**Hand-over after the visit to the contract testing laboratory**

They run about forty liquid chromatographs day and night. Their own technicians mend them, and a stopped column costs them a customer's deadline. They need an HPLC vial autosampler that takes any vial from a full tray, in any order, and injects from it into the running flow. With similar laboratories we should plan for 3,000 a year.

What it has to do:
- Hold 100 vials, 11.6 mm across and 33 mm high with caps. The heaviest filled one is 20 g.
- Inject 0.1 to 100 µL at up to 600 bar.
- Inject 10 µL within 30 s of the call.

Where it goes:
- It stands inside their stack of modules, 345 mm wide and 435 mm deep. Closed up, it may stand out 15 mm at the left side and nowhere else.
- Height up to 230 mm. One person lifts it into place, so 16 kg at most.
- Pump, degasser and solvents stand on top: 250 N. Modules locate on two nubs, 10 mm across, 0.8 mm high, 280 mm apart and 7 mm from the rear edge.
- Tubing is 1/16 inch with 10-32 coned ports. Power comes through an IEC C14 inlet, 100 to 240 V, 200 W. Data goes through two RJ45 and two nine-pin sockets at the rear.

What worries them:
- Solvent. A leak here, or drips from the module above, must run to a drain and stop the run, and must not reach the mains.
- Fingers. The needle must not be able to run while a hand can reach it. Technicians still want to move everything else with the tray open, to align it.
- Wear parts. Needle, needle seat and high-pressure seals must come out from the front, with hand tools and the stack left standing.

They pay for reliability, so this is an upper-middle product, not a cheap one. We are instrument builders: we have no press line for large stampings, and assembly is by hand.

---

**What 600 bar and a full tray ask**

A plunger 3.175 mm across has 7.92 mm² of face, so 600 bar pushes it back with 475 N. A stroke of 13.3 mm displaces 105 µL. The hundred vials stand in ten columns 14.65 mm apart, with the rows 16.6 mm apart and every other column set back by half a pitch. That makes a tray 150 by 197 mm. It goes front left, the wet parts front right, and the electronics behind a steel bulkhead 330 mm from the front.

**The vial goes to the needle**

A needle that travels to the vial drags its 600 bar capillary through three axes, all day. I bring the vial to a needle that only moves up and down by 62 mm, so the sample loop flexes in one direction. The price is a gripper.

**One rail and a swinging arm**

A cross-slide would need 158 mm of travel from front to rear, plus its guides, above the vials. Instead a carriage runs sideways behind the tray and carries an arm that swings. The swing axis lies 110 mm from the front and the farthest row 80.3 mm from it, so an arm of 90 mm reaches every pocket and the needle with 172 mm of sideways travel.

About 0.8 kg hangs some 110 mm ahead of the two X rods, which stand 55 mm apart: 0.8 × 9.81 × 110 / 55 = 16 N on each. Over a span of 296 mm, 12 mm rods let the vial dip by about 0.4 mm at mid-span; 8 mm rods would give 2 mm. One rod of each pair lies in slots and floats by 0.4 mm each way, so the bushes set the spacing and can't bind.

The X motor (0.26 N m, belt 1.25 to 1, lead 12 mm) gives 170 N before losses. I rate the axis at 30 N, and 1.6 kg at 2 m/s² needs 3 N plus friction. Z has the same motor with a lead of 8 mm, is rated at 45 N and lifts about 8 N.

**Plastic gears that survive a stall**

The arm turns on a hollow shaft in two 6801 bearings, through a belt and three dry-running plastic gears, 8.4 to 1 in all. Gripper and vial, 80 g at 90 mm, need 0.02 N m at 30 rad/s², and a spring that takes up the backlash adds up to 0.018. The rating is 0.3 N m.

The danger is a collision. At its full 0.8 A the motor would put 1.0 N m on the wheel. The driver's shunts cap it at 0.51 A, so a stall gives 0.12 × 0.51/0.8 × 8.44 = 0.65 N m, or 42 N on teeth of module 0.8 and 4.8 mm width. That is up to 36 MPa in the two acetal gears, which yield near 65, and 35 in the PA6 idler between them, which yields near 50 and is the weakest of the three.

**Fingers that leave the middle free**

Two jaws need room on two sides, and the vials stand only 5.0 mm apart. Three thin fingers in soft sleeves, 3.6 mm across, leave 1.4 mm there. Each sits 4 mm off centre on a small wheel, and all three wheels mesh with one hollow sun, so the fingers close concentrically. The needle passes through the sun's 3 mm bore while the gripper still holds the vial, which saves a set-down and a second pick-up. These teeth are only module 0.5, so sun and wheels are stainless steel, metal injection moulded.

**Three places that must hold 600 bar**

*Needle.* The point seals in a PEEK cone up to 0.8 mm across, where 600 bar lift it with 30 N. A rigid drive would crush the cone or leave it loose as it wears. So the nut runs on by 1.5 mm past the seated needle and presses through two springs with 59 N. The needle, 1.1 mm across and free over 48 mm, buckles near 120 N.

*Metering.* Pressure and return spring load the nut with 475 + 46 = 521 N. On an M8×1 thread with friction of 0.15 that takes 0.42 N m; the motor holds 0.42 × 45/16 = 1.18. A half step moves 7 nL. The plunger is sapphire, and a ceramic ring backs its seal.

*Valve.* Disc springs press the rotor seal on a land 5.4 mm across with 1,490 N. That is 65 MPa over the full disc, and more once the grooves are taken off, against 60 of pressure. Turning it takes 0.25 × 1,490 N × 1.8 mm = 0.67 N m, and about 0.8 with the isolation seal. A crank with a slotted lever gives at least 2.6 to 1, and more at the ends, where the seal starts to move. With about 0.45 N m from the motor at speed, that is 1.2 before friction, so I rate the drive at 1. Gears would give one ratio all the way. Two microswitches report the ends.

**Solvent, mains and hands**

A funnel under the top cover takes drips from above to a pan under the wet parts, where a heated thermistor notices liquid before it runs over the drain's rim. The mains switch sits at the rear in a walled box in the base, and a long rod works it from the front.

Two doors close the tray bay. A Hall sensor sees both shut, and a gate disables the needle's driver without it, whatever the processor does. The other axes can still be moved with the door open. Another sensor disables every driver when the front cover is off.

**Pieces and tools for 3,000 a year**

That volume pays for moulds but not for large press tools. Covers are PC-ABS with snaps moulded on, doors and window smoked PC. Case, bulkhead, top plate and sampler frames are galvanised sheet, laser cut and bent. The transport frame and Z arm are die-cast aluminium, with their bearing seats cut afterwards; the X carriage is sawn from an extrusion. Pressure parts are turned stainless. Two foam halves enclose fan and main board. Motors, screws, bearings, valve stator, rotor seal and fittings are bought.

**Leads that move**

Two 5 mm chain cables roll in a loop behind the carriage to a small board on it, which serves the Z, swing and grip motors. Only short leads go on to the Z arm. All leads to the front pass the bulkhead through grommets.

**Building and mending**

The case is screwed to the base, then bulkhead and side panels go on. The transport slides in from the front as one tested unit, and the sampling unit drops in from above. Supply, foam, board, top plate and covers follow.

For repairs the needle is raised and the plunger drawn back, and the front cover pulls off its snaps. Once the tubing is undone, one screw frees the needle, an 11 mm hexagon cap its seal, two long screws the metering head and three screws the valve's stator. The valve's springs relax before those three leave their threads.

**Check against the brief**

- 100 vials: room and reach met. Any order from a full tray: to be tested, as the opening fingers and the vials' play in their pockets share 1.4 mm between neighbours. The gripper passes the side door by only 0.8 mm at the left column, and X and swing must move together, so the software guards that gap. The door's tolerances must still be worked out against it.
- 20 g vial: lift met, about 8 N with the arm against 45 N; the fingers' hold on it is to be tested.
- 0.1 to 100 µL: range met, with 105 µL of stroke and 14 steps in 0.1 µL. Accuracy to be tested.
- 600 bar: to be tested for seal life. Needle and valve carry more force than the pressure needs: 52 N after friction against 30, and 1,490 N against 1,290.
- 30 s: to be tested; the moves alone take about 20 s at rated speeds.
- Footprint: met, 345 by 435 mm; the doors stand out 10 mm at the left, of 15 allowed.
- Height: met, 200.8 mm over the nubs, of 230. Mass: met, 14.2 kg of 16, without vials.
- 250 N on top: to be tested. The top plate lies 2.7 mm above the screw heads on the Z arm, and only 0.7 mm if the arm overruns its home position as far as its stop, so its sag has to be calculated first.
- Nubs, ports, inlet: met, with nubs 10 by 0.8 mm, 280 apart and 7 from the rear edge, 10-32 ports and a C14 inlet. Data sockets: main board and rear wall have their holes and openings; the sockets aren't in the model yet, and are to be tested with the board.
- 200 W: to be tested. The supply alone can deliver that, so the drives must not all pull at once.
- Leaks: not met yet. The needle seat's cup overflows 1 to 3 mm outside the pan, which must reach under it. A spill on the tray runs to the case floor and can pass the 2 mm gap under the bulkhead toward the mains; it needs a gutter to the pan, and the gap a seal. A leak halts the axes, but nothing drawn so far stops the pump.
- Needle lockout: provided for; it and the drain are to be tested.
- Wear parts from the front: met for the needle and all high-pressure seals. The steel needle seat is held by a ring under its bracket, and reaching that from the front is to be tested. Boards and transport still need the stack lifted off.
- No large stampings, hand assembly: met.
- Day and night running: not shown; the life of gears, bushes and chain cables is still to be calculated.
- Price level: not costed.

design.py (build123d, millimetres) builds the pieces and their assembly, and ends with product, the parts list, where each made piece names the folder of its shop programs. Its other words: bodies: what moves as one, the first standing still; joins: how the copies of a body hold; joints: a tree, each at 0 in the pose drawn; stops: copies that meet at the end of a range; loops: pins that close a linkage; couples: gears, screws, belts and cables; followers: pushed along until they touch; springs: their two ends; cables: drawn only; order: each copy with the way it comes from, and how far; show: about six seconds of the product at work; along: threaded on before the wire is fixed; carries: the load of its use; yearly: how many are made in a year; spec: the ratings, loads, sizes and flows of such a product; drives: what moves each axis; tools: tool points with their payload. Part 1 of 5:

FILE: design.py
"""HPLC vial autosampler for 100 vials: cabinet, four-axis transport, needle station, metering drive and injection valve."""
import math
from collections import defaultdict, namedtuple

from build123d import *


# Cabinet
WIDTH, DEPTH, HEIGHT = 345, 435, 200
HALF = WIDTH / 2
STEP = 10  # top cover and base step in by this much from the side panels
INNER = HALF - STEP
FRONT = 12  # depth of the front cover
SHOULDER, PLINTH = 185, 14  # top of the side panels, top of the base
WALL, TOP_WALL, DRAFT = 2.5, 3, 1
COVE, ROOM_R = 0.8, 1  # radii inside the covers: where a wall meets the skin, and where two walls meet
SHUT_DRAFT = 3  # on the sides of notches, snaps and open ends, where the mould's halves shut on each other
RECESS_R, RECESS_Y = 75, -28  # curved recess in top cover and base
NAME_X, NAME_T = (-149, -77), 1.5
LAMP_X, LAMP_Z, LAMP_W, LAMP_T, LAMP_L = 147, 192.5, 12, 4, 26
NUBS, NUB_D, NUB_H, NUB_DRAFT = [(-140, 428), (140, 428)], 10, 0.8, 20  # on the top cover; they locate the next module of the stack by sockets in its base
BARB, SNAP_W, SNAP_L, SNAP_T, SNAP_LEAN, SNAP_PLAY = 1, 14, 12, 1.6, 0.25, 0.15
TOP_SNAPS, BAR_SNAPS, BAND_SNAPS, PANEL_SNAPS = (42, 300, 400), (-95, 95), (85, 145), (36, 185, 400)
BAR_Z, BAR_TOP, BAND_Z, BAND_TOP = 155, 184.6, 14.3, 44
WINDOW_X, WINDOW_Z, WINDOW_T = -12, (48.5, 150.3), 3
SILL, OPENING_Y, SILL_TABS, SEAM_W, SEAM_DEPTH = 46, 194, (62, 160), 0.6, 0.4  # opening in the left side
DOOR_Z, DOOR_RAIL, DOOR_SEAM_Y, RAIL_DRAFT, PANE_ROOT_R = (60, 153.5), 2.6, (29, 33), 0.6, 0.5
SIDE_HINGE, FRONT_HINGE = (-178, 198), (-180, 3)
SIDE_SWING, FRONT_SWING = 180.3, 270  # the open side door lies against the panel with its far end
SIDE_DOOR_X, FRONT_DOOR_L, FRONT_DOOR_T = (-178, -176), 167, 3.4  # the side door's pane clears the gripper over the tray's left column
MAGNET, SIDE_MAGNET_Y, FRONT_MAGNET_Z = (20, 3, 2), 56, 106  # pairs that keep the doors shut, face to face
MAGNET_Z, DOOR_STOP_Y, DOOR_END_X = DOOR_Z[0] - MAGNET[1] / 2, FRONT_HINGE[1] + FRONT_DOOR_T / 2, FRONT_HINGE[0] + FRONT_DOOR_L
DOOR_SENSOR, DOOR_SENSOR_L, SENSED_MAGNET_Z = (-6, 17, 44), 20, 75  # a third magnet of the front door works this sensor when both doors are shut
BAR_LUG_Z = (169, 177)
BUTTON_X, BUTTON_W, BUTTON_TRAVEL = -140, 21, 3
ROD_Z, ROD_W, ROD_T, ROD_GUIDES, SWITCH_Y = 4.5, 7, 3, (100, 130, 340), 378
FUNNEL, FUNNEL_D, FUNNEL_Z = (42, 33), 24, 180
FUNNEL_SCREWS = [(-68, 30), (68, 30)]
BOSS_D, PILOT_D = 6, 2.3  # bosses for 2.9 tapping screws

# Sheet case and electronics
SHEET, EDGE_BREAK = 1.2, 0.2  # cut edges that a hand can meet are brushed off so far
FLOOR = PLINTH + SHEET
CASE_FRONT, CASE_REAR, CASE_WALL_TOP, LOW_WALL_TOP = 22, 429, 172, 27.3
PLATE_Z = SHOULDER - SHEET
BULKHEAD_Y = 330
BASE_SCREWS = [(-152, 40), (-75, 120), (70, 114), (-60, 388), (120, 388)]
PANEL_SCREWS, PANEL_SLOT = {1: [(28, 167), (225, 167), (378, 167)], -1: [(212, 75), (278, 167), (378, 167)]}, (20.8, 24.2)
LEDGES = {1: [(100, 245), (335, 385)], -1: [(100, 190), (335, 385)]}  # on the side panels, between the case's tabs and the snaps
BULKHEAD_SCREWS = [(342, 30), (342, 160)]
CASE_TABS = [(155, 70), (155, 260), (-155, 215), (-155, 260)]
BULKHEAD_TABS = [(-80, 322), (80, 322)]
REAR_SCREWS = [(-100, 176), (100, 176)]
GROMMETS, GROMMET_D, FLOOR_GROMMET = [(-10, 164), (141, 164)], 20, (-120, 412)
SUPPLY_AT, SUPPLY_SIZE = (10, 80), (215, 115, 30)
SUPPLY_HOLES = [(x, y) for x in (-75, 75) for y in (-25, 25)]
INLET_AT, INLET_CUT, INLET_SCREWS = (-127, 48), (27.5, 32), (-20, 20)  # IEC 60320 C14
FAN_AT, FAN_SIZE, FAN_T = (10, 367, 102), 80, 25
EARTH_STUD = (-88, 389)
COVER_SOCKET = (INNER - SHEET, 36, 118)  # the top cover's leads plug in here, behind the front cover
BOARD_SIZE, BOARD_Z, BOARD_T = (300, 86), 150, 1.6
BOARD_Y = CASE_REAR - BOARD_SIZE[1] / 2
CAN_SOCKETS, SERIAL_SOCKETS = (-110, -88), (-45, 0)  # RJ45 and nine-pin D-sub
SOCKET_PEGS = [(x + s * 5.7, 35.4) for x in CAN_SOCKETS for s in (-1, 1)] + [(x + s * 12.5, 38) for x in SERIAL_SOCKETS for s in (-1, 1)]
BLOCK_W, BLOCK_H, BLOCK_HOLE = 8, 14, 10.5  # blocks that screw the main board to the rear wall
BOARD_SCREWS = [(x, (BOARD_SIZE[1] - BLOCK_W) / 2) for x in (-135, 135)]
SOCKET_H = 6  # upright plug sockets, by their places on the boards
MAIN_SOCKETS = {"carriage": (-10, -30), "x motor": (45, -27), "needle motor": (72, -27), "metering motor": (99, -27), "valve motor": (126, -27),
                "x encoder": (63, 22), "x sensor": (78, 22), "tray": (99, 22), "needle board": (122, 22), "door": (137, 19),
                "plunger": (56, 33), "cover": (70, 33), "switch 1": (83, 33), "switch 2": (95, 33), "leak": (107, 33), "lamp": (120, 33)}
UNDER_SOCKETS = {"supply": (-122, 10), "fan": (36, 8)}
FOAM_X, FOAM_Y, FOAM_WALL_Y, FOAM_CHEEK = 157, (BULKHEAD_Y + SHEET + 2.1, CASE_REAR - 2), 378, 14

# Vial tray
TRAY_X, TRAY_W, TRAY_D = -90, 150, 197
TRAY_TOP, TRAY_FOOT, TRAY_APRON, TRAY_WALL = 48.5, 30, 19, 2.4
LIP_Y, LIP_TOP, NOTCH_R = 10, 69, 20
COLUMNS, ROWS, COLUMN_PITCH, ROW_PITCH, FIRST_ROW = 10, 10, 14.65, 16.6, 29.7
POCKET_D, POCKET_MOUTH, POCKET_FLOOR, DRAIN_D = 12.6, 15, 33, 3.5
POCKETS = [(TRAY_X + (i - (COLUMNS - 1) / 2) * COLUMN_PITCH, FIRST_ROW + (j + i % 2 / 2) * ROW_PITCH) for i in range(COLUMNS) for j in range(ROWS)]
TRAY_BASE_SCREWS = [(-120, 45), (-35, 75), (-150, 160), (-35, 160)]
PAN_SCREWS, PAN_DRAIN, PAN_SENSOR, PAN_TOP = [(35, 80), (70, 80)], (15, 40), (40, 42), 27
VIAL_D, VIAL_H = 11.6, 33  # 2 mL autosampler vial with its cap

# Belts, rods and spindles shared by the axes
BELT_PITCH, BELT_W, BELT_LAND, BELT_BACK = 2, 6, 0.254, 0.376  # GT2
MOTOR_TEETH, SPINDLE_TEETH, LARGE_TEETH = 16, 20, 45
PULLEY_HUB, PULLEY_MID, PULLEY_L = 7, 11.5, 16
SHAFT_D, SHAFT_FLAT = 5, 2  # motor shafts and journals; the flat's distance from the axis
GUIDE_D, BUSH_D, BUSH_L = 8, 12, 12
X_ROD_D, X_BUSH_D, X_BUSH_L = 12, 15, 16  # the X rods take the Z arm's tilting moment
CLIP_T, ROD_GROOVE = {4: 0.7, 6: 0.7, 8: 1}, {GUIDE_D: 6, X_ROD_D: 8}  # DIN 6799 rings, by their grooves
SHIM = 0.5  # under the far ring of each rod and lead screw; chosen from 0.1 to 1 to suit the cast, bent or extruded span, and to leave a rod 0.1 of end play
ROD_FLOAT = 0.4  # one rod of each pair lies in slots, and is free by so much toward and away from the other: the bushes set their spacing
BELT_SLACK, BELT_TAKE_UP = 2.5, 1  # a motor slides in so far to take its belt, and out so far to tighten it
FOIL_D, FOIL_T, SENSOR_H, SENSOR_GAP = 5, 0.1, 1.7, 1  # reflector dots, and the boards' reflective sensors that see them
BEARING_D, BEARING_W, BEARING_SEAT = 16, 5, 15.99  # 625 and F625
NUT_D, NUT_FLANGE, NUT_T, NUT_L, NUT_HOLES = 10.2, 22, 3.5, 15, 8  # flanged nut for Tr8 lead screws
X_LEAD, Z_LEAD, NEEDLE_LEAD = 12, 8, 4
Motor = namedtuple("Motor", "side length pitch shaft")
MOTOR_14, MOTOR_17, MOTOR_17_LONG, MOTOR_17_STRONG = Motor(35, 28, 26, 24), Motor(42.3, 34, 31, 20), Motor(42.3, 40, 31, 20), Motor(42.3, 48, 31, 20)  # NEMA 14 and 17
ENCODED = (MOTOR_14, MOTOR_17)
MOTOR_PILOT, ENCODER_D, ENCODER_H = 22, 28, 10
SENSOR_EAR = 7.5  # from a reflective sensor's lens to its screw


def centres(length, small, large):
    """Distance between two pulleys under a belt of that length."""
    b = length - (small + large) * BELT_PITCH / 2
    return (b + math.sqrt(b * b - 8 * ((large - small) * BELT_PITCH / (2 * math.pi)) ** 2)) / 4


def leg(slant, side):
    return math.sqrt(slant ** 2 - side ** 2)


def polar(radius, angle):
    return radius * math.cos(math.radians(angle)), radius * math.sin(math.radians(angle))


X_BELT, Z_BELT, THETA_BELT, GRIP_BELT, ARM_BELT, NEEDLE_BELT, METERING_BELT = 192, 140, 250, 318, 212, 110, 150

# Transport frame and X axis
APRON_X, APRON_Y, APRON_TOP, BLOCK_TOP, RIDGE_TOP = (-7, 78), (76, 92, 222), 50, 70, 78
RIDGE_PAD = (46, 54, 156, 184)
FRAME_X, FRAME_Y, FRAME_T, FRAME_WALL, FRAME_WALL_TOP = (-156, 140), (203, 328), 3.3, 6, 97
FRAME_SCREWS = [(-138, 216), (-138, 296), (86, 216), (115, 285)]
X_LINE, X_RODS, X_SPINDLE_Z, X_TRAVEL = 314, (31, 86), 55, (-120, 52)
X_MOTOR_Y = X_LINE - centres(X_BELT, MOTOR_TEETH, SPINDLE_TEETH)
X_PLATE_T, X_PLATE_SCREWS, X_PULLEY = 2, [(272, 32), (286, 62)], 143
X_SENSOR = (-125, 266, 54)
TRAY_BOARD, TRAY_BOARD_HOLES, POCKET_UNDER = (104, 18), (-47, 47), POCKET_FLOOR - 1.4
CODE_HEAD, CODE_SHANK = (5, 0.5), (2.5, 1.2)  # bright rivets, pressed into the floors of pockets, give the tray its code
TRAY_BOARD_AT = (TRAY_X, FIRST_ROW + (ROWS - 0.75) * ROW_PITCH, POCKET_UNDER - CODE_HEAD[1] - SENSOR_GAP - SENSOR_H - BOARD_T)
TRAY_SENSORS = [(k - 2.5) * COLUMN_PITCH for k in range(6)]  # one under the last pocket of each middle column
TRAY_CODE = [(TRAY_X + TRAY_SENSORS[k], TRAY_BOARD_AT[1]) for k in (0, 2, 5)]

# X carriage and Z arm, measured from the theta axis
HUB_Y, ARM = 110, 90
PARKED = POCKETS[8 * ROWS - 1]
HUB_X = PARKED[0] + leg(ARM, PARKED[1] - HUB_Y)
THETA = math.degrees(math.atan2(HUB_X - PARKED[0], PARKED[1] - HUB_Y))
CARRIAGE_X, LOWER_SHELF, UPPER_SHELF, BACK_T = (-28, 74), (64, 70), (171, 177), 6
BACK_Y, Z_LINE, Z_RODS, Z_TRAVEL = X_LINE - HUB_Y, 172, (-20, 20), 50
Z_MOTOR_X, Z_PULLEY = centres(Z_BELT, MOTOR_TEETH, SPINDLE_TEETH), 61
CARRIAGE_BOARD, CARRIAGE_BOARD_AT, CARRIAGE_BOARD_HOLES = (52, 42), (53, 143), (-21.5, 21.5)
CARRIAGE_SOCKETS = {"theta motor": (12.5, 13), "grip motor": (12.5, 0), "z motor": (12.5, -13), "theta encoder": (5, 13), "grip encoder": (5, 0), "z encoder": (5, -13),
                    "theta sensor": (-2.5, 13), "z sensor": (-2.5, 0), "main": (-11.5, 0)}
Z_FLOOR, Z_DECK, Z_RIM, Z_SKIRT, Z_TUBES = 147, 149.5, 177, 139, (124, UPPER_SHELF[0] - 2)  # past home, the guide tubes stop on the upper shelf before anything meets the top plate
Z_FLAG_Y, Z_HOME = Z_LINE + 21, 153  # a flag on the arm's tongue carries the reflector that the home sensor sees
NOSE_R, Z_ARM_HALF, Z_ARM_REAR = 21.5, 39.5, 149
FLANK, Z_PLATE = ((NOSE_R, 3), (26, 92)), (80, 30, 0.5)  # the arm's long side, and the bright plate on the left one
HUB_BORE, HUB_FIT, HUB_SEAT, HUB_TOP, THETA_D = 21, 20.99, 139.5, 151.5, 12  # two 6801 bearings
MODULE, THETA_MODULE, BACKLASH, ROOT_R = 0.5, 0.8, 0.04, 0.25  # the grip's steel teeth are fine; theta's plastic ones are coarser, with rounded roots
WHEEL_TEETH, IDLER_TEETH, PINION_TEETH = 39, 17, 13
WHEEL_SHIFT, IDLER_SHIFT, PINION_SHIFT = -0.2, 0.25, 0.4  # profile shifts in modules, which go with the centres below
IDLER_Y, PINION_Y = 22.5, 35
GEAR_FACE, GEAR_HUB, THETA_FLAT = 4.8, 5.5, 5.3
# A light torsion spring turns the theta wheel toward the rear with 9 to 18 N mm, so that gears, pins and flat always bear on one flank; the grip's closing torque adds to it.
# Without current the motor's detent holds 36 N mm at the arm, so the arm stays where it is and keeps its vial.
COIL_WIRE, COIL_R, COIL_TURNS, COIL_PITCH, COIL_Z, COIL_LEGS, COIL_BEND, COIL_PRELOAD = 0.6, 12.8, 10, 0.8, 157.3, (4, 17.5), 1.5, 300
ARBOR_D, ARBOR_BORE = 22, 19.6  # the wheel's collar guides the coils; the circlip needs 19 inside it, opened over the shaft
COIL_RECESS, COIL_FLOOR, WHEEL_RIM = 27, 4.5, 24.5  # the wheel's face is sunk under the spring, and cored out inside its rim
MOTOR_OFFSET = 18.5
THETA_MOTOR = (-MOTOR_OFFSET, PINION_Y + leg(centres(THETA_BELT, MOTOR_TEETH, LARGE_TEETH), MOTOR_OFFSET))
GRIP_MOTOR = (MOTOR_OFFSET, leg(centres(GRIP_BELT, MOTOR_TEETH, LARGE_TEETH), MOTOR_OFFSET))
THETA_PULLEY, GRIP_PULLEY = 150.5, 160.2
Z_COVER_SCREWS, Z_COVER_T, THETA_SENSOR_Y = [(3, 57), (0, 128)], 2, 72

# Gripper, measured from the underside of its head
GRIPPER_Z, GRIPPER_SEAM, GRIPPER_TOP, GRIPPER_BELLY, GRIPPER_WALL = 121, 10, 13, 3, 1.3
GRIPPER_HUB_R, LOBE_R, HEAD_L = 12.3, 8.8, 21
SUN_TEETH, PLANET_TEETH, ECCENTRIC = 15, 27, 4  # the sleeves close to 9.6 across and open to 25.4
PLANET_BORE, STEM_BORE, SUN_BORE, JOURNAL_PLAY = 12, 3, 5, 0.08  # reamed in arm and lid
ORBIT = MODULE * (SUN_TEETH + PLANET_TEETH) / 2
PLANET_ANGLES = (30, 150, 270)
PLANETS = [(polar(ORBIT, a)[0], ARM + polar(ORBIT, a)[1]) for a in PLANET_ANGLES]
FINGER_D, FINGER_L, SLEEVE_D, SLEEVE_L, PLANET_FOOT = 2.5, 18, 3.6, 6.5, -1.5
FINGER_RADIUS, SHUT_RADIUS = (VIAL_D + SLEEVE_D) / 2 - 0.1, 6.6  # as drawn on a vial, and on the stop: 1 past touching it, of which the journals' play takes 0.16
FINGER_ANGLE, SHUT_ANGLE = [math.degrees(math.acos((ORBIT ** 2 + ECCENTRIC ** 2 - r ** 2) / (2 * ORBIT * ECCENTRIC))) for r in (FINGER_RADIUS, SHUT_RADIUS)]
VANE_R, VANE_T, STOP_Z = 3.8, 1.6, 8.4  # a vane on each planet meets a stop in the lid, wide open and shut; the axis homes on the three
PULLEY_SPIGOT = 7.6
HUB_SCREWS, LID_SCREWS, LID_UNDER = [(-8.6, 0), (8.6, 0)], [(0, 30), (0, 60)], 11.3
ARM_BELT_Z, ARM_BELT_W = 8.4, 4

# Needle station; the arm's sizes are measured from the needle
NEEDLE_AT, NEEDLE_D, NEEDLE_TIP, NEEDLE_TRAVEL = (3, 52), 1.1, 57, 62
# The ground point seals on a band of 0.22 mm2 above its tip, with 95 MPa or more; 600 bar lift it with 30 N at most
POINT_D, POINT_ANGLE, BAND_D = 0.6, 30, 0.8
NEEDLE_ARM_Z, NEEDLE_ARM_H, NEEDLE_BEND_Z, NEEDLE_BEND_R, NEEDLE_LEGS = 105, 12, 9, 3, (16, 10)
CLAMP_AT, CLAMP_SIZE, CLAMP_T = (3.2, 5.8), (-2, 10, 0, 12), 1.5
NEEDLE_ROD, NEEDLE_SPINDLE, NEEDLE_BOSS_Z = (31, 2), (31, 24), -20
# The nut runs on past the seated needle and presses the arm down through two springs: 47 N as the tip lands, 59 N at the end, of which the bushes' friction leaves 41 to 52
OVERTRAVEL, SHOULDER_D, SHOULDER_L = 1.5, 4, 20
SEATING_D, SEATING_WIRE, SEATING_FREE, SEATING_COILS, SEATING_L = 6.8, 0.9, 22.4, 8, SHOULDER_L - NUT_T - OVERTRAVEL
GUARD_AT, GUARD_D, GUARD_L, GUARD_SOCKET = (12, 19), 6, 52, 8
CUP_D, CUP_H, SEAT_TOP, SEAT_D, SEAT_FLAT = 22, 8, 60, 10, 4.2  # the roof of the seat's cap carries the seal's clamping force
CUP_TAB, CUP_TAB_H, CUP_NOTCHES = (20, 70), 6, (145, 205, 225)  # angles of the tab that the seat's cup is held by, and of the notches in its rim
PLATE_T = 3  # sampling frame
TOWER_FOOT, TOWER_TOP, TOWER_WEB, TOWER_TAB = 50, 180, 95, 81
TOWER_SCREWS, NEEDLE_PULLEY = [(88, 98), (88, 160)], 44.5
NEEDLE_MOTOR = (68.5, NEEDLE_AT[1] + NEEDLE_SPINDLE[1] - leg(centres(NEEDLE_BELT, MOTOR_TEETH, SPINDLE_TEETH), 68.5 - NEEDLE_AT[0] - NEEDLE_SPINDLE[0]))
NEEDLE_BOARD, NEEDLE_BOARD_AT, NEEDLE_BOARD_HOLES, SPACER_L = (74, 36), (62, 142), (-18, 18), 4

# Metering drive and valve; z runs forward from the front face of the sampling frame
FRAME_FACE, MOTOR_PLATE_Y, SAMPLING_X, SAMPLING_REAR = 100, 160, (79, 156), 200
SAMPLING_SCREWS, MOTOR_PLATE_SCREWS = [(93, 116), (93, 186), (151, 116)], [(174, 78), (174, 150)]
UNIT_X, HEAD_Z, VALVE_Z = 128, 150, 70
METERING_MOTOR_Z, METERING_PULLEY = HEAD_Z - centres(METERING_BELT, MOTOR_TEETH, LARGE_TEETH), 166
HEAD_D, HEAD_SCREW_R, NUT_BORE, HEAD_SPIGOT = 36, 14, 16, 20
SUPPORT_Z, HEAD_BACK, HEAD_FRONT, HEAD_INLET, HEAD_OUTLET = 40, 46, 70, 54, 65
PLUNGER_D, STROKE, METERING_PITCH = 3.175, 13.3, 1  # 15,000 half steps of 7 nL
FOOT_Z, SPRING_Z, SPRING_D, SPRING_WIRE, SPRING_FREE, SPRING_COILS = 10, (14, 38.5), 14, 1.4, 53, 12  # 25 to 46 N over the stroke
BALL_D, GUIDE_PIN_Z, HOUSING_END, HOUSING_WEB = 10, -11, FRAME_FACE - MOTOR_PLATE_Y, -53
# Ports are the standard 10-32 UNF coned ports for 1/16 inch tube. The fittings seal with their tips on the flat floor of the pilot, which leaves no dead volume.
PORT_THREAD, PORT_PITCH, PORT_DEPTH, PORT_PILOT, PORT_MOUTH, PORT_CONE, CONE_D, PILOT_BORE = 4.83, 0.794, 4.5, 10.7, 5.5, 40, 3.3, 1.6
HEAD_FLAT, PASSAGE_D = 14, 0.5  # a fitting's face bears on 1.76 mm2 round the passage, on a floor 1.6 thick over the head's chamber
VALVE_D, VALVE_BOLT_R, VALVE_FLANGE, VALVE_TAIL, VALVE_SWING = 42, 17.2, 15, -34, 60
SEAL_D, SEAL_FACE, SEAL_T, PORT_R, PORT_TILT, PORT_REACH, KEY_PIN_R = 18, 20, 1.5, 1.6, 35, 16, 6.5
LAND_D = 5.4  # the springs' 1490 N press the seal on this land with 70 MPa, against 60 in the grooves; the seal is thin, so that this spreads evenly
PORTS = [-30 + 60 * k for k in range(6)]  # 1 pump, 2 metering head, 3 plug, 4 waste, 5 seat, 6 column
STATOR_SCREWS, BODY_SCREWS, RING_PINS, KEY_PINS = (0, 120, 240), (60, 180, 300), (30, 150), (0, 110, 250)
# Eight disc springs in series, each pressed down from a rise of 0.45, give 515 N a mm. A shim under the thrust bearing, chosen in steps of 0.1 on a load cell, sets 1490 N
# within 26; 600 bar need 1290, which leaves 0.34 for creep and wear. A thicker shim resets a worn valve.
STATOR_FLANGE, DISCS, DISC_STACK, DISC_T, DISC_RISE = 28, 8, 0.3, 1.1, 0.12
CRANK_R, CRANK_OFFSET, CRANK_Y, CRANK_T, LEVER_Y, LEVER_T, SLIDER_D = 16, 26, 143, 8, 136, 4, 8
CRANK_SWING = VALVE_SWING / 2 + math.degrees(math.asin(CRANK_OFFSET * math.sin(math.radians(VALVE_SWING / 2)) / CRANK_R))
VALVE_MOTOR_Z = VALVE_Z - CRANK_OFFSET
SWITCH_FREE, SWITCH_PRESS, SWITCH_HOLES = 5.9, 0.6, (-1.75, 4.75)  # 12.8 mm microswitch, measured from its plunger
SWITCH_X = CRANK_R * math.sin(math.radians(CRANK_SWING))
SWITCH_Z = VALVE_MOTOR_Z - CRANK_R * math.cos(math.radians(CRANK_SWING)) + 2 + SWITCH_FREE - SWITCH_PRESS
PLUNGER_SENSOR_Z = 172.5

RIGHT, LEFT, REAR, FORE, UP, DOWN = (1, 0, 0), (-1, 0, 0), (0, 1, 0), (0, -1, 0), (0, 0, 1), (0, 0, -1)
PITCH = {2: 0.4, 2.5: 0.45, 3: 0.5, 4: 0.7, PORT_THREAD: PORT_PITCH}


# Sketches
def rect(u0, u1, v0, v1, radius=0):
    with BuildSketch() as sketch:
        with Locations(((u0 + u1) / 2, (v0 + v1) / 2)):
            RectangleRounded(abs(u1 - u0), abs(v1 - v0), radius) if radius else Rectangle(abs(u1 - u0), abs(v1 - v0))
    return sketch.sketch


def discs(points, d):
    with BuildSketch() as sketch:
        with Locations(*points):
            Circle(d / 2)
    return sketch.sketch


def disc(d, at=(0, 0)):
    return discs([at], d)


def slots(points, length, width, angle=0):
    with BuildSketch() as sketch:
        with Locations(*points):
            SlotOverall(length, width, rotation=angle)
    return sketch.sketch


def outline(points, radius=0):
    """A polygon with rounded corners; a third number gives a corner its own radius."""
    if sum(a[0] * b[1] - b[0] * a[1] for a, b in zip(points, points[1:] + points[:1])) < 0:
        points = points[::-1]
    with BuildSketch() as sketch:
        Polygon(*[p[:2] for p in points], align=None)
        for p in points:
            if r := p[2] if len(p) > 2 else radius:
                fillet(sketch.vertices().sort_by_distance((p[0], p[1], 0))[0], r)
    return sketch.sketch


def hull(*circles):
    """The taut line round circles (u, v, radius), given anticlockwise."""
    ways = [math.atan2(b[1] - a[1], b[0] - a[0]) - math.acos((a[2] - b[2]) / math.dist(a[:2], b[:2])) for a, b in zip(circles, circles[1:] + circles[:1])]
    on = lambda c, t: (c[0] + c[2] * math.cos(t), c[1] + c[2] * math.sin(t))
    with BuildSketch() as sketch:
        with BuildLine():
            for k, c in enumerate(circles):
                ThreePointArc(on(c, ways[k - 1]), on(c, ways[k - 1] + (ways[k] - ways[k - 1]) % math.tau / 2), on(c, ways[k]))
                Line(on(c, ways[k]), on(circles[(k + 1) % len(circles)], ways[k]))
        make_face()
    return sketch.sketch


def strip(points, t):
    """Section of a sheet along its middle line, bent square at an inside radius of t."""
    ways = [(Vector(b) - Vector(a)).normalized() for a, b in zip(points, points[1:])]
    sides = {1: [], -1: []}
    for p, a, b in zip(points, ways[:1] + ways, ways + ways[-1:]):
        turn = round(a.cross(b).Z)
        shift = Vector(0, 0, 1).cross(a + b if turn else a) * (t / 2)
        for side in sides:
            sides[side].append((p[0] + side * shift.X, p[1] + side * shift.Y, 0 if not turn else t if turn == side else 2 * t))
    return outline(sides[-1] + sides[1][::-1])


def gear(teeth, module=MODULE, shift=0, root_r=0):
    """Involute teeth of 20 degrees, one of them on +x."""
    pitch = module * teeth / 2
    middle, thinning = pitch + shift * module, BACKLASH - 2 * shift * module * math.tan(math.radians(20))
    base, tip, root = pitch * math.cos(math.radians(20)), middle + module, middle - 1.25 * module
    involute = lambda r: math.degrees(math.tan(a := math.acos(min(base / r, 1))) - a)
    half = lambda r: 90 / teeth - math.degrees(thinning / 2 / pitch) + involute(pitch) - involute(r)
    with BuildSketch() as sketch:
        with BuildLine():
            for k in range(teeth):
                a, b = k * 360 / teeth, (k + 1) * 360 / teeth
                for side in (-1, 1):
                    ThreePointArc(*[polar(r, a + side * half(r)) for r in (root, middle, tip)])
                Line(polar(tip, a - half(tip)), polar(tip, a + half(tip)))
                Line(polar(root, a + half(root)), polar(root, b - half(root)))
        make_face()
        if root_r:
            fillet([corner for corner in sketch.vertices() if math.hypot(corner.X, corner.Y) < middle], root_r)
    return sketch.sketch


def pitch_radius(teeth):
    return teeth * BELT_PITCH / math.tau


def pulley_teeth(teeth):
    with BuildSketch() as sketch:
        Circle(pitch_radius(teeth) - BELT_LAND)
        with PolarLocations(pitch_radius(teeth) - BELT_LAND - 0.15, teeth):
            Circle(0.6, mode=Mode.SUBTRACT)
    return sketch.sketch


def flatted(d, flat):
    return disc(d) - rect(flat, d, -d, d)


def square(centre, pitch):
    return [(centre[0] + u * pitch / 2, centre[1] + v * pitch / 2) for u in (-1, 1) for v in (-1, 1)]


# Features
def prism(sketch, start, end, axis="z", draft=0, edge=0):
    """Extrudes a sketch from start to end along x (sketch in y, z), y (x, z) or z (x, y); draft narrows it toward the end, whose edge may be rounded."""
    plane = {"x": Plane.YZ.offset(start), "y": Plane.XZ.offset(-start), "z": Plane.XY.offset(start)}[axis]
    way = Vector({"x": RIGHT, "y": REAR, "z": UP}[axis]) * math.copysign(1, end - start)
    solids = []
    for face in sketch.faces():
        solid = Solid.extrude(plane * face, way * abs(end - start))
        if draft:
            solid = solid.draft([f for f in solid.faces() if abs(f.normal_at().dot(way)) < 0.5], Plane(plane.origin, z_dir=way), draft)
        if edge:
            solid = solid.fillet(edge, solid.faces().sort_by(Axis((0, 0, 0), way))[-1].edges())
        solids.append(solid)
    return solids


def pad(*sizes, **options):
    add(prism(*sizes, **options))


def cut(*sizes, **options):
    add(prism(*sizes, **options), mode=Mode.SUBTRACT)


def spun(points):
    """The solid that a section (diameter, z) sweeps about z."""
    return Solid.revolve(Face(Wire.make_polygon([(d / 2, 0, z) for d, z in points])), 360, Axis.Z)


def steps(start, *lands, inside=False, chamfer=0.3):
    """Section (diameter, z) of a shaft or bore from lands (diameter, end), with a lead-in chamfer on each edge that stands out."""
    way, points = -1 if inside else 1, []
    for k, (d, end) in enumerate(lands):
        for z, other, toward in ((start, lands[k - 1][0] if k else None, 1), (end, lands[k + 1][0] if k + 1 < len(lands) else None, -1)):
            broken = d and chamfer and (other is None or way * (d - other) > 3 * chamfer)
            points += [(d - way * 2 * chamfer, z), (d, z + toward * chamfer)][::toward] if broken else [(d, z)]
        start = end
    return points


Round = namedtuple("Round", "outside inside grooves", defaults=((), ()))


def turned(section):
    """Revolves a round piece, then cuts its grooves (diameter, from, to)."""
    (_, low), (_, high) = section.outside[0], section.outside[-1]
    add(spun([(0, low), *section.outside, (0, high)]))
    if section.inside:
        add(spun([(0, section.inside[0][1])] * bool(section.inside[0][0]) + list(section.inside) + [(0, section.inside[-1][1])] * bool(section.inside[-1][0])), mode=Mode.SUBTRACT)
    for d, start, end in section.grooves:
        cut(disc(3 * d) - disc(d), start, end)


def cone_length(d, angle):
    return d / 2 / math.tan(math.radians(angle / 2))


def point(d):
    """Length of a drill's point."""
    return cone_length(d, 118)


Bore = namedtuple("Bore", "kind at way d depth blind", defaults=(False,))  # kind: drill, ream or tap
LEAD_IN, TIGHT = 0.3, 0.02  # a reamer for a press fit is so much under size


def core_hole(hole):
    """Diameter and depth of the drill that goes before a tap or reamer."""
    if hole.kind == "tap":
        return round(hole.d - PITCH[hole.d] + 0.01, 1), hole.depth + 2 * PITCH[hole.d]
    return (round(hole.d - 0.2, 1) if hole.d < 13 else round(hole.d) - 0.5, hole.depth + 0.6) if hole.kind == "ream" else (hole.d, hole.depth)


def drill(holes):
    for hole in holes:
        d, depth = core_hole(hole)
        mouth = [(hole.d + 2 * LEAD_IN, -1), (hole.d + 2 * LEAD_IN, 0), (hole.d, LEAD_IN)] if hole.kind == "ream" else [(hole.d, -1)]
        floor = [(d, hole.depth), (d, depth)] * (hole.kind != "drill") + [(0, depth + point(d))] if hole.blind else [(0, hole.depth)]
        add(Plane(hole.at, z_dir=hole.way) * spun([(0, -1), *mouth, (hole.d, hole.depth), *floor]), mode=Mode.SUBTRACT)


def drilled(blank, holes):
    with BuildPart() as piece:
        add(blank)
        drill(holes)
    return piece.part


def bosses(points, start, end, axis="z", d=BOSS_D, pilot=PILOT_D):
    """Bosses for tapping screws, from a wall at start, cored down to it."""
    pad(discs(points, d + 0.4), start, end, axis, DRAFT)
    cut(discs(points, pilot + 0.1), end, start, axis, 0.5)


# Cabinet
def footprint(inset=0):
    return rect(inset - INNER, INNER - inset, FRONT + inset, DEPTH - inset, max(4 - inset, ROOM_R)) - disc(2 * (RECESS_R + inset), (0, RECESS_Y))


def barb(root, catch, edge, way, t=SNAP_T):
    """Side view (along, across) of a snap arm that catches behind an edge; its return ramp of 45 degrees lets go under a firm pull."""
    run, face = math.copysign(1, catch - root), edge - way * SNAP_PLAY
    tip, back = catch + run * (BARB + 2.4), face - way * (SNAP_LEAN + t)
    return [(root, back), (tip, back + way * 0.3), (tip, face - way * 0.3), (catch + run * (BARB + 0.5), face + way * BARB), (catch + run * BARB, face + way * BARB), (catch, face), (root, face - way * SNAP_LEAN)]


def across_snaps(places, low, high, more=0):
    """Rectangles as wide as the snaps, and more on each side."""
    return Sketch([rect(u - SNAP_W / 2 - more, u + SNAP_W / 2 + more, low, high) for u in places])


def lamp_window():
    return rect(LAMP_X - LAMP_W / 2 - 0.05, LAMP_X + LAMP_W / 2 + 0.05, LAMP_Z - LAMP_T / 2 - 0.05, LAMP_Z + LAMP_T / 2 + 0.05)


CROSS_RIBS, LONG_RIBS = range(120, 361, 60), [(-148, 62), (-50, 120), (50, 120), (148, 62)]  # a grid that stands on the top plate and carries the stack
COVER_SENSOR = (BAR_SNAPS[1], FRONT + 8, 191.5)
TOP_CATCH, BAR_CATCH, BAND_CATCH, PANEL_CATCH = SHOULDER - SNAP_L, FRONT + 16, FRONT + WALL, INNER - SHEET


def make_top_cover():
    roof = HEIGHT - TOP_WALL
    with BuildPart() as cover:
        pad(footprint(), SHOULDER, HEIGHT, draft=DRAFT, edge=1.5)
        cut(footprint(TOP_WALL), SHOULDER, roof, draft=DRAFT, edge=COVE)
        cut(rect(NAME_X[0] - 0.4, NAME_X[1] + 0.4, 0, FRONT + NAME_T + 0.26), HEIGHT, SHOULDER, draft=DRAFT)  # seat of the name strip
        cut(lamp_window(), 0, FRONT + TOP_WALL + 1, "y")
        pad(discs(NUBS, NUB_D), HEIGHT, HEIGHT + NUB_H, draft=NUB_DRAFT)
        for y in CROSS_RIBS:
            pad(rect(2 - INNER, INNER - 2, y - 0.9, y + 0.9), roof, SHOULDER, draft=0.6)
        for x, start in LONG_RIBS:
            pad(rect(x - 0.9, x + 0.9, start, DEPTH - 2), roof, SHOULDER, draft=0.6)
        bosses(FUNNEL_SCREWS, roof, FUNNEL_Z + 2)
        bosses([(COVER_SENSOR[0] + SENSOR_EAR, COVER_SENSOR[1])], roof, COVER_SENSOR[2], d=5, pilot=1.7)
        pad(across_snaps(BAR_SNAPS, BAR_CATCH - 2.1, BAR_CATCH + 0.1, 3), roof, SHOULDER, draft=0.6)  # the front cover catches behind these
        for side in (-1, 1):  # snaps under ribs of the side panels
            hook = outline([(side * x, z) for z, x in barb(SHOULDER, TOP_CATCH, INNER, 1)])
            for y in TOP_SNAPS:
                pad(hook, y - SNAP_W / 2, y + SNAP_W / 2, "y")
    return cover.part


def make_name_strip():
    with BuildPart() as strip_:
        pad(rect(0, NAME_X[1] - NAME_X[0], 0, HEIGHT - SHOULDER - 0.4, 0.5), 0, NAME_T)
    return strip_.part


def make_light_pipe():
    with BuildPart() as pipe:
        pad(rect(-LAMP_W / 2, LAMP_W / 2, 0, LAMP_L), 0, LAMP_T)
        cut(slots([(0, LAMP_L)], 9, 3.1, 90), 0, LAMP_T)  # takes the lamp
    return pipe.part


SWITCH_SCREWS, SWITCH_EAR_Z = [(BUTTON_X - 10, SWITCH_Y + 6), (BUTTON_X + 10, SWITCH_Y + 6)], 9.6
BASE_RIBS, DAM_Y, WELL_X, SCUPPERS, SCUPPER_W = (140, 250, 355), CASE_REAR - 2 * SHEET - 0.4, -100, (-120, 0, 120), 10


def button_notch():
    """Clears the button by 0.1 a side at its foot."""
    return prism(rect(BUTTON_X - BUTTON_W / 2 - 0.7, BUTTON_X + BUTTON_W / 2 + 0.7, FRONT - 2, FRONT + WALL + 3), PLINTH, WALL, draft=SHUT_DRAFT)


def scuppers():
    return prism(Sketch([rect(x - SCUPPER_W / 2, x + SCUPPER_W / 2, DEPTH - WALL - 3, DEPTH + 2) for x in SCUPPERS]), PLINTH, WALL, draft=SHUT_DRAFT)


def make_base():
    with BuildPart() as base:
        pad(footprint(), PLINTH, 0, draft=DRAFT, edge=1)
        cut(footprint(WALL), PLINTH, WALL, draft=DRAFT, edge=COVE)
        add(button_notch(), mode=Mode.SUBTRACT)
        for y in BASE_RIBS:  # ribs under the case's floor
            pad(rect(-125, 145, y - 0.8, y + 0.8), WALL, PLINTH, draft=0.6)
        pad(rect(1 - INNER, INNER - 1, DAM_Y - 0.8, DAM_Y + 0.8), WALL, PLINTH, draft=0.6)  # a dam up to the case's floor shuts the base at the rear
        add(scuppers(), mode=Mode.SUBTRACT)  # drain the gutter behind it, which takes what runs down the rear wall
        y = BASE_RIBS[-1]
        pad(rect(1 - INNER, WELL_X, y - 0.8, y + 0.8), WALL, PLINTH, draft=0.6)  # these two walls, the dam and the case's floor box in the mains switch
        pad(rect(WELL_X - 0.8, WELL_X + 0.8, y, DAM_Y), WALL, PLINTH, draft=0.6)
        cut(rect(BUTTON_X - ROD_W / 2 - 0.8, BUTTON_X + ROD_W / 2 + 0.8, y - 2, y + 2), PLINTH, ROD_Z - 0.4, draft=DRAFT)
        cut(disc(NUB_D + 0.3, NUBS[0]) + slots(NUBS[1:], NUB_D + 1.5, NUB_D + 0.3), 0, NUB_H + 0.2, draft=NUB_DRAFT)  # sockets for the nubs of the module below
        pad(rect(SAMPLING_X[0], SAMPLING_X[1] - 5, FRAME_FACE + 2.2, FRAME_FACE + 3.8), WALL, PLINTH, draft=0.6)  # under the front of the sampling frame
        for y in ROD_GUIDES:  # guides of the push rod
            pad(rect(BUTTON_X - 9, BUTTON_X + 9, y - 0.8, y + 0.8), WALL, 9, draft=0.6)
            cut(rect(BUTTON_X - ROD_W / 2 - 0.3, BUTTON_X + ROD_W / 2 + 0.3, y - 2, y + 2), 9, ROD_Z - 0.1, draft=DRAFT)
        bosses(BASE_SCREWS, WALL, PLINTH)
        bosses(SWITCH_SCREWS, WALL, SWITCH_EAR_Z)
    return base.part


BUTTON_Z, BUTTON_L = (WALL + 0.3, PLINTH - 0.3), 14


def make_power_button():
    with BuildPart() as button:
        pad(rect(-BUTTON_W / 2, BUTTON_W / 2, *BUTTON_Z, 1), BUTTON_L, 0, "y", 0.6)
        cut(rect(1.5 - BUTTON_W / 2, BUTTON_W / 2 - 1.5, BUTTON_Z[0] + 1.5, BUTTON_Z[1] - 1.5, 0.5), BUTTON_L, 3, "y", 0.6)
        cut(rect(-ROD_W / 2 - 0.05, ROD_W / 2 + 0.05, ROD_Z - 0.05, ROD_Z + ROD_T + 0.05), 0, 4, "y")
    return button.part


ROD_L = SWITCH_Y - FRONT - 5


def stem_socket():
    return rect(-1.38, 1.38, 0.04, ROD_T - 0.04)


def make_push_rod():
    """Works the mains switch at the rear, and pipes the light of its lamp to the button."""
    end = ROD_L
    with BuildPart() as rod:
        pad(rect(-ROD_W / 2, ROD_W / 2, 0, end), 0, ROD_T)
        pad(rect(-7, 7, ROD_GUIDES[0] + 0.8 - FRONT, ROD_GUIDES[1] - 0.8 - BUTTON_TRAVEL - FRONT), 0, ROD_T)  # stops between two guides
        for z in (-1.4, ROD_T + 1.4):
            pad(rect(-ROD_W / 2 - 0.1, ROD_W / 2 + 0.1, end - 7, end), ROD_T / 2, z, draft=DRAFT)
        cut(stem_socket(), end - 4, end, "y")
    return rod.part


def panel_outline(side, inset=0):
    near, far, low, high = FRONT + inset, DEPTH - inset, PLINTH + inset, SHOULDER - inset
    opening = [(near, BAR_Z + inset), (OPENING_Y + inset, BAR_Z + inset), (OPENING_Y + inset, SILL - inset), (near, SILL - inset)]
    return outline([(near, low), (far, low), (far, high), (near, high)] + opening * (side < 0), ROOM_R if inset else 1)


def side_panel(side):
    """Snaps into the case along its foot, and is screwed to it from inside near its top."""
    skin = side * (HALF - WALL)
    pad(panel_outline(side), side * INNER, side * HALF, "x", DRAFT, 0.6)
    cut(panel_outline(side, WALL), side * INNER, skin, "x", DRAFT, COVE)
    bosses(PANEL_SCREWS[side], skin, side * INNER, "x")
    pad(across_snaps(TOP_SNAPS, TOP_CATCH - 0.1, TOP_CATCH + 1.7, 2), skin, side * INNER, "x", 0.6)
    cut(across_snaps(PANEL_SNAPS, PLINTH - 1, PLINTH + WALL + 2), side * INNER, skin, "x")  # lets the mould under the snaps
    ledges = rect(FRONT + 3, FRONT + 15, SHOULDER - WALL, SHOULDER) + [rect(*span, SHOULDER - WALL, PLATE_Z) for span in LEDGES[side]]
    pad(ledges, side * (INNER + 1), side * (INNER - TOP_WALL), "x")  # carry the top cover's front corner and the top plate's edge
    for z0, z1 in ((BAR_LUG_Z[0] - 2.1, BAR_LUG_Z[0] - 0.1), (BAR_LUG_Z[1] + 0.1, BAR_LUG_Z[1] + 1.6)):  # the pocket for the front bar's lug
        pad(outline([(FRONT + 0.4, z0, 0.6), (CASE_FRONT - 1, z0, 0), (CASE_FRONT - 1, z1, 0), (FRONT + 0.4, z1, 0.6)]), skin, side * (INNER - TOP_WALL), "x", 0.5)
    hook = outline([(side * x, z) for x, z in barb(HALF - WALL, PANEL_CATCH, PANEL_SLOT[0], -1, 1.4)])
    for y in PANEL_SNAPS:
        pad(hook, y - SNAP_W / 2, y + SNAP_W / 2, "y")


def make_right_panel():
    with BuildPart() as panel:
        side_panel(1)
    return panel.part


LUG_T = 4
LUGS = (DOOR_Z[0] + DOOR_RAIL + 0.2, DOOR_Z[1] - DOOR_RAIL - 0.2 - LUG_T)
LUG_HOLES = [Bore("drill", (*SIDE_HINGE, LUGS[0]), UP, 2.1, LUG_T), Bore("drill", (*SIDE_HINGE, LUGS[1] + LUG_T), DOWN, 2.1, LUG_T)]


def sill_relief():
    """Room for the tray and its base, behind the sill."""
    return prism(rect(0, TRAY_D + 6, LOW_WALL_TOP - 0.4, SILL + 6), 1 - INNER, -166, "x", SHUT_DRAFT)

def upstand():
    """Closes the side under the door."""
    return outline([(26, SILL - 1), (OPENING_Y + 1, SILL - 1), (OPENING_Y + 1, DOOR_Z[0] + 1), (42, DOOR_Z[0] + 1, 4)])


def moulded_left_panel():
    with BuildPart() as panel:
        side_panel(-1)
        add(sill_relief(), mode=Mode.SUBTRACT)
        pad(upstand(), WALL - HALF, -HALF, "x")
        cut(rect(SIDE_MAGNET_Y - MAGNET[0] / 2 - 0.1, SIDE_MAGNET_Y + MAGNET[0] / 2 + 0.1, DOOR_Z[0] - MAGNET[1], DOOR_Z[0] + 2), -HALF, WALL - HALF, "x")  # its magnet lies flush with the outside
        pad(across_snaps(SILL_TABS, SILL - 1, SILL + 1.5, 1), WALL - HALF, -166.5, "x", 0.6)
        cut(rect(OPENING_Y, OPENING_Y + SEAM_W, PLINTH, SILL - 1), -HALF, SEAM_DEPTH - HALF, "x")
        for z in LUGS:
            pad(rect(SIDE_HINGE[1] - 2.8, SIDE_HINGE[1] + 2.8, z, z + LUG_T), -HALF, SIDE_HINGE[0] - 2.5, "x", 0.6)
    return panel.part


def make_left_panel():
    return drilled(moulded_left_panel(), LUG_HOLES)


def snap_slots(places, z, root, catch):
    """Free the front cover's snap arms at their sides, and taper them."""
    taper = (catch + 4 - root) * math.tan(math.radians(SHUT_DRAFT))
    return prism(across_snaps(places, z - 6, z + 6, taper + 1.2) - across_snaps(places, z - 7, z + 7, -taper - 0.1), catch + 4, root, "y", SHUT_DRAFT)


def bar_room():
    edge, low = WINDOW_X + WALL, WINDOW_Z[1] - 4
    corners = [(WALL - HALF, BAR_Z + WALL), (edge, BAR_Z + WALL), (edge, low), (HALF - WALL, low), (HALF - WALL, BAR_TOP - WALL), (WALL - HALF, BAR_TOP - WALL)]
    return prism(outline(corners, ROOM_R), FRONT, WALL, "y", SHUT_DRAFT, COVE)


def make_front_bar():
    low = WINDOW_Z[1] + 0.1
    with BuildPart() as bar:
        pad(outline([(-HALF, BAR_Z), (WINDOW_X, BAR_Z, 0), (WINDOW_X, low), (HALF, low), (HALF, BAR_TOP), (-HALF, BAR_TOP)], 1.5), FRONT, 0, "y", DRAFT, 1)
        add(bar_room(), mode=Mode.SUBTRACT)
        cut(rect(WINDOW_X + 1, HALF, BAR_Z - 0.8, BAR_Z + 0.2), 0, 0.5, "y")  # shadow line over the window
        for x in BAR_SNAPS:  # snaps behind ribs of the top cover
            pad(outline(barb(FRONT, BAR_CATCH, SHOULDER, 1, 2)), x - SNAP_W / 2, x + SNAP_W / 2, "x")
        add(snap_slots(BAR_SNAPS, BAR_TOP, FRONT, BAR_CATCH), mode=Mode.SUBTRACT)
        low, high = BAR_LUG_Z
        for side in (-1, 1):  # lugs that carry the front cover in pockets of the side panels
            pad(rect(side * (INNER - 2.5), side * INNER, low - 0.1, high + 0.1), WALL, FRONT + 8, "y", 0.6, 0.8)
    return bar.part


def band_room():
    return prism(rect(WINDOW_X + WALL, HALF - WALL, BAND_Z + WALL, WINDOW_Z[0] + 4, ROOM_R), FRONT, WALL, "y", SHUT_DRAFT, COVE)


def make_front_band():
    with BuildPart() as band:
        pad(rect(WINDOW_X, HALF, BAND_Z, WINDOW_Z[0] - 0.1, 1.5), FRONT, 0, "y", DRAFT, 1)
        add(band_room(), mode=Mode.SUBTRACT)
        cut(rect(WINDOW_X, HALF, BAND_TOP, BAND_TOP + 1), 0, 0.5, "y")  # shadow line under the window
        cut(across_snaps(BAND_SNAPS, BAND_Z - 1, BAND_Z + WALL + 2, 0.5), FRONT, WALL, "y")
        for x in BAND_SNAPS:  # snaps behind the base's front wall
            pad(outline(barb(WALL, BAND_CATCH, PLINTH, -1)), x - SNAP_W / 2, x + SNAP_W / 2, "x")
        add(snap_slots(BAND_SNAPS, BAND_Z, WALL, BAND_CATCH), mode=Mode.SUBTRACT)
    return band.part


def window_room():
    return prism(rect(WINDOW_X + WALL, HALF - WALL, WINDOW_Z[0] - 10, WINDOW_Z[1] + 10, ROOM_R), FRONT, WINDOW_T, "y", SHUT_DRAFT, COVE)


def window_tongues():
    left, right = WINDOW_X + 5, HALF - 5
    return rect(left, right, WINDOW_Z[0] - 6, WINDOW_Z[0] + 2) + rect(left, right, WINDOW_Z[1] - 2, WINDOW_Z[1] + 6)


def door_stop():
    return rect(DOOR_END_X - MAGNET[1] - 1.5, WINDOW_X + 1, FRONT_MAGNET_Z - MAGNET[0] / 2 - 2, FRONT_MAGNET_Z + MAGNET[0] / 2 + 2, 0.8)


def magnet_seat(end, z):
    return rect(end - MAGNET[1] - 0.1, end + 0.1, z - MAGNET[0] / 2 - 0.1, z + MAGNET[0] / 2 + 0.1)


def make_front_window():
    with BuildPart() as window:
        pad(rect(WINDOW_X, HALF, *WINDOW_Z, 1), FRONT, 0, "y", DRAFT, 0.6)
        add(window_room(), mode=Mode.SUBTRACT)
        pad(window_tongues(), WALL, WALL + 2, "y")  # bonded behind bar and band
        pad(door_stop(), DOOR_STOP_Y + FRONT_DOOR_T, DOOR_STOP_Y, "y")  # the shut front door rests on it
        cut(magnet_seat(DOOR_END_X, FRONT_MAGNET_Z), DOOR_STOP_Y, DOOR_STOP_Y + MAGNET[2] + 0.1, "y")
    return window.part


HINGE_PIN_L = 6
RAIL_HOLES = [Bore("drill", (*at, z), way, 2.05, DOOR_RAIL) for at in (SIDE_HINGE, FRONT_HINGE) for z, way in zip(DOOR_Z, (UP, DOWN))]
FRONT_DOOR_Z = (DOOR_Z[0] + DOOR_RAIL + 0.2, DOOR_Z[1] - DOOR_RAIL - 0.2)
KNUCKLE_HOLES = [Bore("drill", (0, 0, z), way, 2.1, 4.5, True) for z, way in zip(FRONT_DOOR_Z, (UP, DOWN))]


def pane_section():  # its rounded roots run out in the drafted faces of the rails
    (outer, inner), lean = SIDE_DOOR_X, math.tan(math.radians(RAIL_DRAFT))
    root = [(x, DOOR_RAIL - abs(x - outer) * lean, r) for x, r in ((inner, PANE_ROOT_R), (inner + 1, 0), (outer - 1, 0), (outer, PANE_ROOT_R))]
    return outline([(x, DOOR_Z[0] + z, r) for x, z, r in root] + [(x, DOOR_Z[1] - z, r) for x, z, r in root[::-1]])


def moulded_side_door():
    (x, y), outer = SIDE_HINGE, FRONT_HINGE[0] - 2.5
    with BuildPart() as door:
        for z in (DOOR_Z[0], DOOR_Z[1] - DOOR_RAIL):
            rail = rect(0.4, y + 6, z, z + DOOR_RAIL)
            pad(rail, SIDE_DOOR_X[0], -HALF, "x", RAIL_DRAFT)
            pad(rail, SIDE_DOOR_X[0], outer, "x", RAIL_DRAFT)
        cut(rect(outer - 1, 1 - HALF, y, y + 7) - disc(2 * (x - outer) - 0.2, SIDE_HINGE), *DOOR_Z)
        pad(pane_section(), FRONT_HINGE[1] + 4, OPENING_Y, "y")
        cut(rect(*DOOR_SEAM_Y, DOOR_Z[1] - 0.6, DOOR_Z[1] + 1), outer, -HALF, "x")  # seam across the upper rail, behind the hinge
    return door.part


def make_side_door():
    return drilled(moulded_side_door(), RAIL_HOLES)


def door_magnet_seats():
    return prism(Sketch([magnet_seat(FRONT_DOOR_L, z) for z in (FRONT_MAGNET_Z, SENSED_MAGNET_Z)]), -FRONT_DOOR_T / 2, MAGNET[2] + 0.1 - FRONT_DOOR_T / 2, "x")


def moulded_front_door():
    with BuildPart() as door:
        pad(rect(-FRONT_DOOR_T / 2, FRONT_DOOR_T / 2, 0, FRONT_DOOR_L, 0.8) + disc(4.4), *FRONT_DOOR_Z)
        add(door_magnet_seats(), mode=Mode.SUBTRACT)
    return door.part


def make_front_door():
    return drilled(moulded_front_door(), KNUCKLE_HOLES)


def funnel_room():
    return Pos(*FUNNEL, FUNNEL_Z) * spun([(0, 4), (FUNNEL_D - 3, 4), (FUNNEL_D - 3.4, 0), (3.4, -10), (3, -18), (0, -18)])


def make_leak_funnel():
    """Catches what drips from the module above, on a shelf under the top cover's recess."""
    with BuildPart() as funnel:
        pad(outline([(-74, 16), (74, 16), (74, 36), (56, 45.5), (-4, 45.5), (-4, 57), (-50, 57), (-74, 36)], 3), FUNNEL_Z, FUNNEL_Z + 2)
        with Locations((*FUNNEL, FUNNEL_Z)):
            add(spun([(0, 4), (FUNNEL_D - 0.2, 4), (FUNNEL_D, 2), (FUNNEL_D, -1), (6.4, -11.2), (6, -18), (0, -18)]))
        add(funnel_room(), mode=Mode.SUBTRACT)
        cut(discs(FUNNEL_SCREWS, 3.3), FUNNEL_Z, FUNNEL_Z + 2)
        union = NEEDLE_AT[0] + NEEDLE_LEGS[0]
        cut(rect(union - 6.5, union + 6.5, 31, 55, 3), FUNNEL_Z, FUNNEL_Z + 2)  # clears the raised needle's union when the stack bends the cover down
    return funnel.part


TRAY_STUDS = [TRAY_X + side * (TRAY_W / 2 - TRAY_WALL - 2.9) for side in (-1, 1)]


def tray_notches():
    """In the foot of the rear wall, which passes over the studs and the tray board"""
    spans = [(x - 3, x + 3) for x in TRAY_STUDS] + [(TRAY_X - TRAY_BOARD[0] / 2, TRAY_X + TRAY_BOARD[0] / 2)]
    return prism(Sketch([rect(*span, TRAY_D - 2 * TRAY_WALL, TRAY_D + 2) for span in spans]), TRAY_FOOT, POCKET_UNDER + 0.2, draft=SHUT_DRAFT)


def make_vial_tray():
    left, right, deck = TRAY_X - TRAY_W / 2, TRAY_X + TRAY_W / 2, TRAY_TOP - TRAY_WALL
    with BuildPart() as tray:
        pad(rect(left, right, 0, TRAY_D, 2), TRAY_APRON, TRAY_TOP, draft=DRAFT, edge=1.2)
        cut(rect(left + TRAY_WALL, right - TRAY_WALL, TRAY_WALL, TRAY_D - TRAY_WALL), TRAY_APRON, deck, draft=DRAFT)
        cut(rect(left - 2, right + 2, LIP_Y + 1, TRAY_D + 2), TRAY_APRON, TRAY_FOOT, draft=SHUT_DRAFT)
        cut(disc(2 * NOTCH_R, (TRAY_X, TRAY_APRON - 1)), 0, 2 * TRAY_WALL, "y")  # finger notch
        pad(rect(left + 1.8, right - 1.8, LIP_Y, LIP_Y + 2.2), TRAY_TOP, LIP_TOP, draft=DRAFT)
        pad(rect(left + 1.8, right - 1.8, LIP_Y, LIP_Y + 2), deck, TRAY_FOOT, draft=DRAFT)
        add(tray_notches(), mode=Mode.SUBTRACT)
        pad(discs(POCKETS, POCKET_D + 2), deck, POCKET_UNDER, draft=DRAFT)
        with Locations(*POCKETS):
            add(spun([(0, TRAY_TOP), (POCKET_MOUTH, TRAY_TOP), (POCKET_D, TRAY_TOP - 1.2), (POCKET_D - 0.5, POCKET_FLOOR), (0, POCKET_FLOOR)]), mode=Mode.SUBTRACT)
        cut(discs([(x + COLUMN_PITCH * 2 / 3, y) for x, y in POCKETS[:-ROWS]], DRAIN_D), TRAY_TOP, deck)
        cut(discs(TRAY_CODE, CODE_SHANK[0] - 0.08), POCKET_FLOOR, POCKET_UNDER)
    return tray.part


TRAY_DECK, RAIL_X, TRAY_SEAM_Y = TRAY_FOOT - TRAY_WALL, (-14.8, -7.3), 137
SUNK_X, SUNK_Y, STEP_X, STEP_Y = (-153, -27), (28, 132), (-115, -62), (13.5, 23)  # the sunk floor, and the step behind the tray's finger notch


def tray_wells():
    return prism(discs(TRAY_BASE_SCREWS, 11), TRAY_FOOT, FLOOR + TRAY_WALL, draft=2)


def step_room():
    return prism(rect(STEP_X[0] - 1, STEP_X[1] + 1, LIP_Y, STEP_Y[1] + 0.3), TRAY_FOOT, FLOOR + 2, draft=SHUT_DRAFT)


def make_tray_base():
    left, near, far = TRAY_X - TRAY_W / 2 - 0.5, LIP_Y + 3, TRAY_D + 4
    inner, outer = RAIL_X
    with BuildPart() as base:
        pad(rect(left, inner + 1, near, far), TRAY_DECK, TRAY_FOOT)
        rail = [(inner, TRAY_DECK), (inner + 2.2, TRAY_DECK), (inner + 2.7, TRAY_TOP - 2.2), (outer, TRAY_TOP - 2.2), (outer, TRAY_TOP), (inner + 0.5, TRAY_TOP)]
        pad(outline(rail), near, far, "y")
        pad(rect(SUNK_X[0] - 2, SUNK_X[1] + 2, SUNK_Y[0] - 2, SUNK_Y[1] + 2, 6), TRAY_DECK, TRAY_DECK - TRAY_WALL, draft=2)
        cut(rect(*SUNK_X, *SUNK_Y, 4) - discs(TRAY_BASE_SCREWS, 17), TRAY_FOOT, TRAY_DECK)
        low, high = TRAY_FOOT - SEAM_DEPTH, TRAY_TOP - SEAM_DEPTH
        cut(outline([(left, low), (inner + SEAM_DEPTH, low), (inner + 0.5 + SEAM_DEPTH, high), (outer, high), (outer, TRAY_TOP), (left, TRAY_TOP)]), TRAY_SEAM_Y, TRAY_SEAM_Y + SEAM_W, "y")
        pad(disc(7.4, DOOR_SENSOR[:2]), TRAY_TOP - 2.2, TRAY_TOP + 4, draft=DRAFT)  # holds the door sensor
        cut(disc(3.92, DOOR_SENSOR[:2]), TRAY_TOP - 2.2, TRAY_TOP + 4)
        for x0, x1, y0, y1 in ((left + 8, inner, near + 10, near + 12), (-159, -157, 50, 150), (inner - 4, inner - 2, 40, far), (-140, -45, 166, 168)):  # ribs
            pad(rect(x0, x1, y0, y1), TRAY_DECK, FLOOR, draft=DRAFT)
        pad(rect(*STEP_X, STEP_Y[0], STEP_Y[1] + 1), FLOOR + 2, FLOOR, edge=0.5)
        pad(rect(*STEP_X, STEP_Y[1] - 0.4, STEP_Y[1] + 1), FLOOR + 1, TRAY_DECK)
        add(step_room(), mode=Mode.SUBTRACT)
        pad(rect(left + 2, inner - 1, TRAY_D + 0.5, TRAY_D + 2.7), TRAY_FOOT, TRAY_FOOT + 8, draft=DRAFT)  # rear stop
        for x in (left + 11, inner - 20.5):  # the tray's rear wall drops behind these
            pad(outline([(TRAY_D - 8, TRAY_FOOT), (TRAY_D - 3, TRAY_FOOT), (TRAY_D - 3.6, TRAY_FOOT + 1.2), (TRAY_D - 4.5, TRAY_FOOT + 1.2)]), x, x + 10, "x")
        studs = [(x, y) for x in TRAY_STUDS for y in (near + 6, TRAY_D - 14)]
        pad(discs(studs, 5), TRAY_FOOT, TRAY_FOOT + 1.2, draft=25)  # centre the tray by its side walls
        pad(discs(TRAY_BASE_SCREWS, 15), TRAY_DECK, FLOOR, draft=2)
        add(tray_wells(), mode=Mode.SUBTRACT)
        cut(discs(TRAY_BASE_SCREWS, 4.5), FLOOR, TRAY_FOOT)
        (x, y, _), (length, width) = TRAY_BOARD_AT, TRAY_BOARD
        cut(rect(x - length / 2 - 1, x + length / 2 + 1, y - width / 2 - 1, y + width / 2 + 1, 1) + slots([(TRAY_X, 76)], 66, 26, 90), TRAY_DECK - TRAY_WALL, TRAY_FOOT)  # for the tray board, and for air
    return base.part


def pan_outline(inset=0):
    return outline([(inset - 4, 28 + inset), (157 - inset, 28 + inset), (157 - inset, 96 - inset), (84 + inset, 96 - inset), (84 + inset, 72 - inset, 2 + inset), (inset - 4, 72 - inset)], 5 - inset)


def pan_room():
    return prism(pan_outline(2), PAN_TOP, FLOOR + 2, draft=DRAFT)
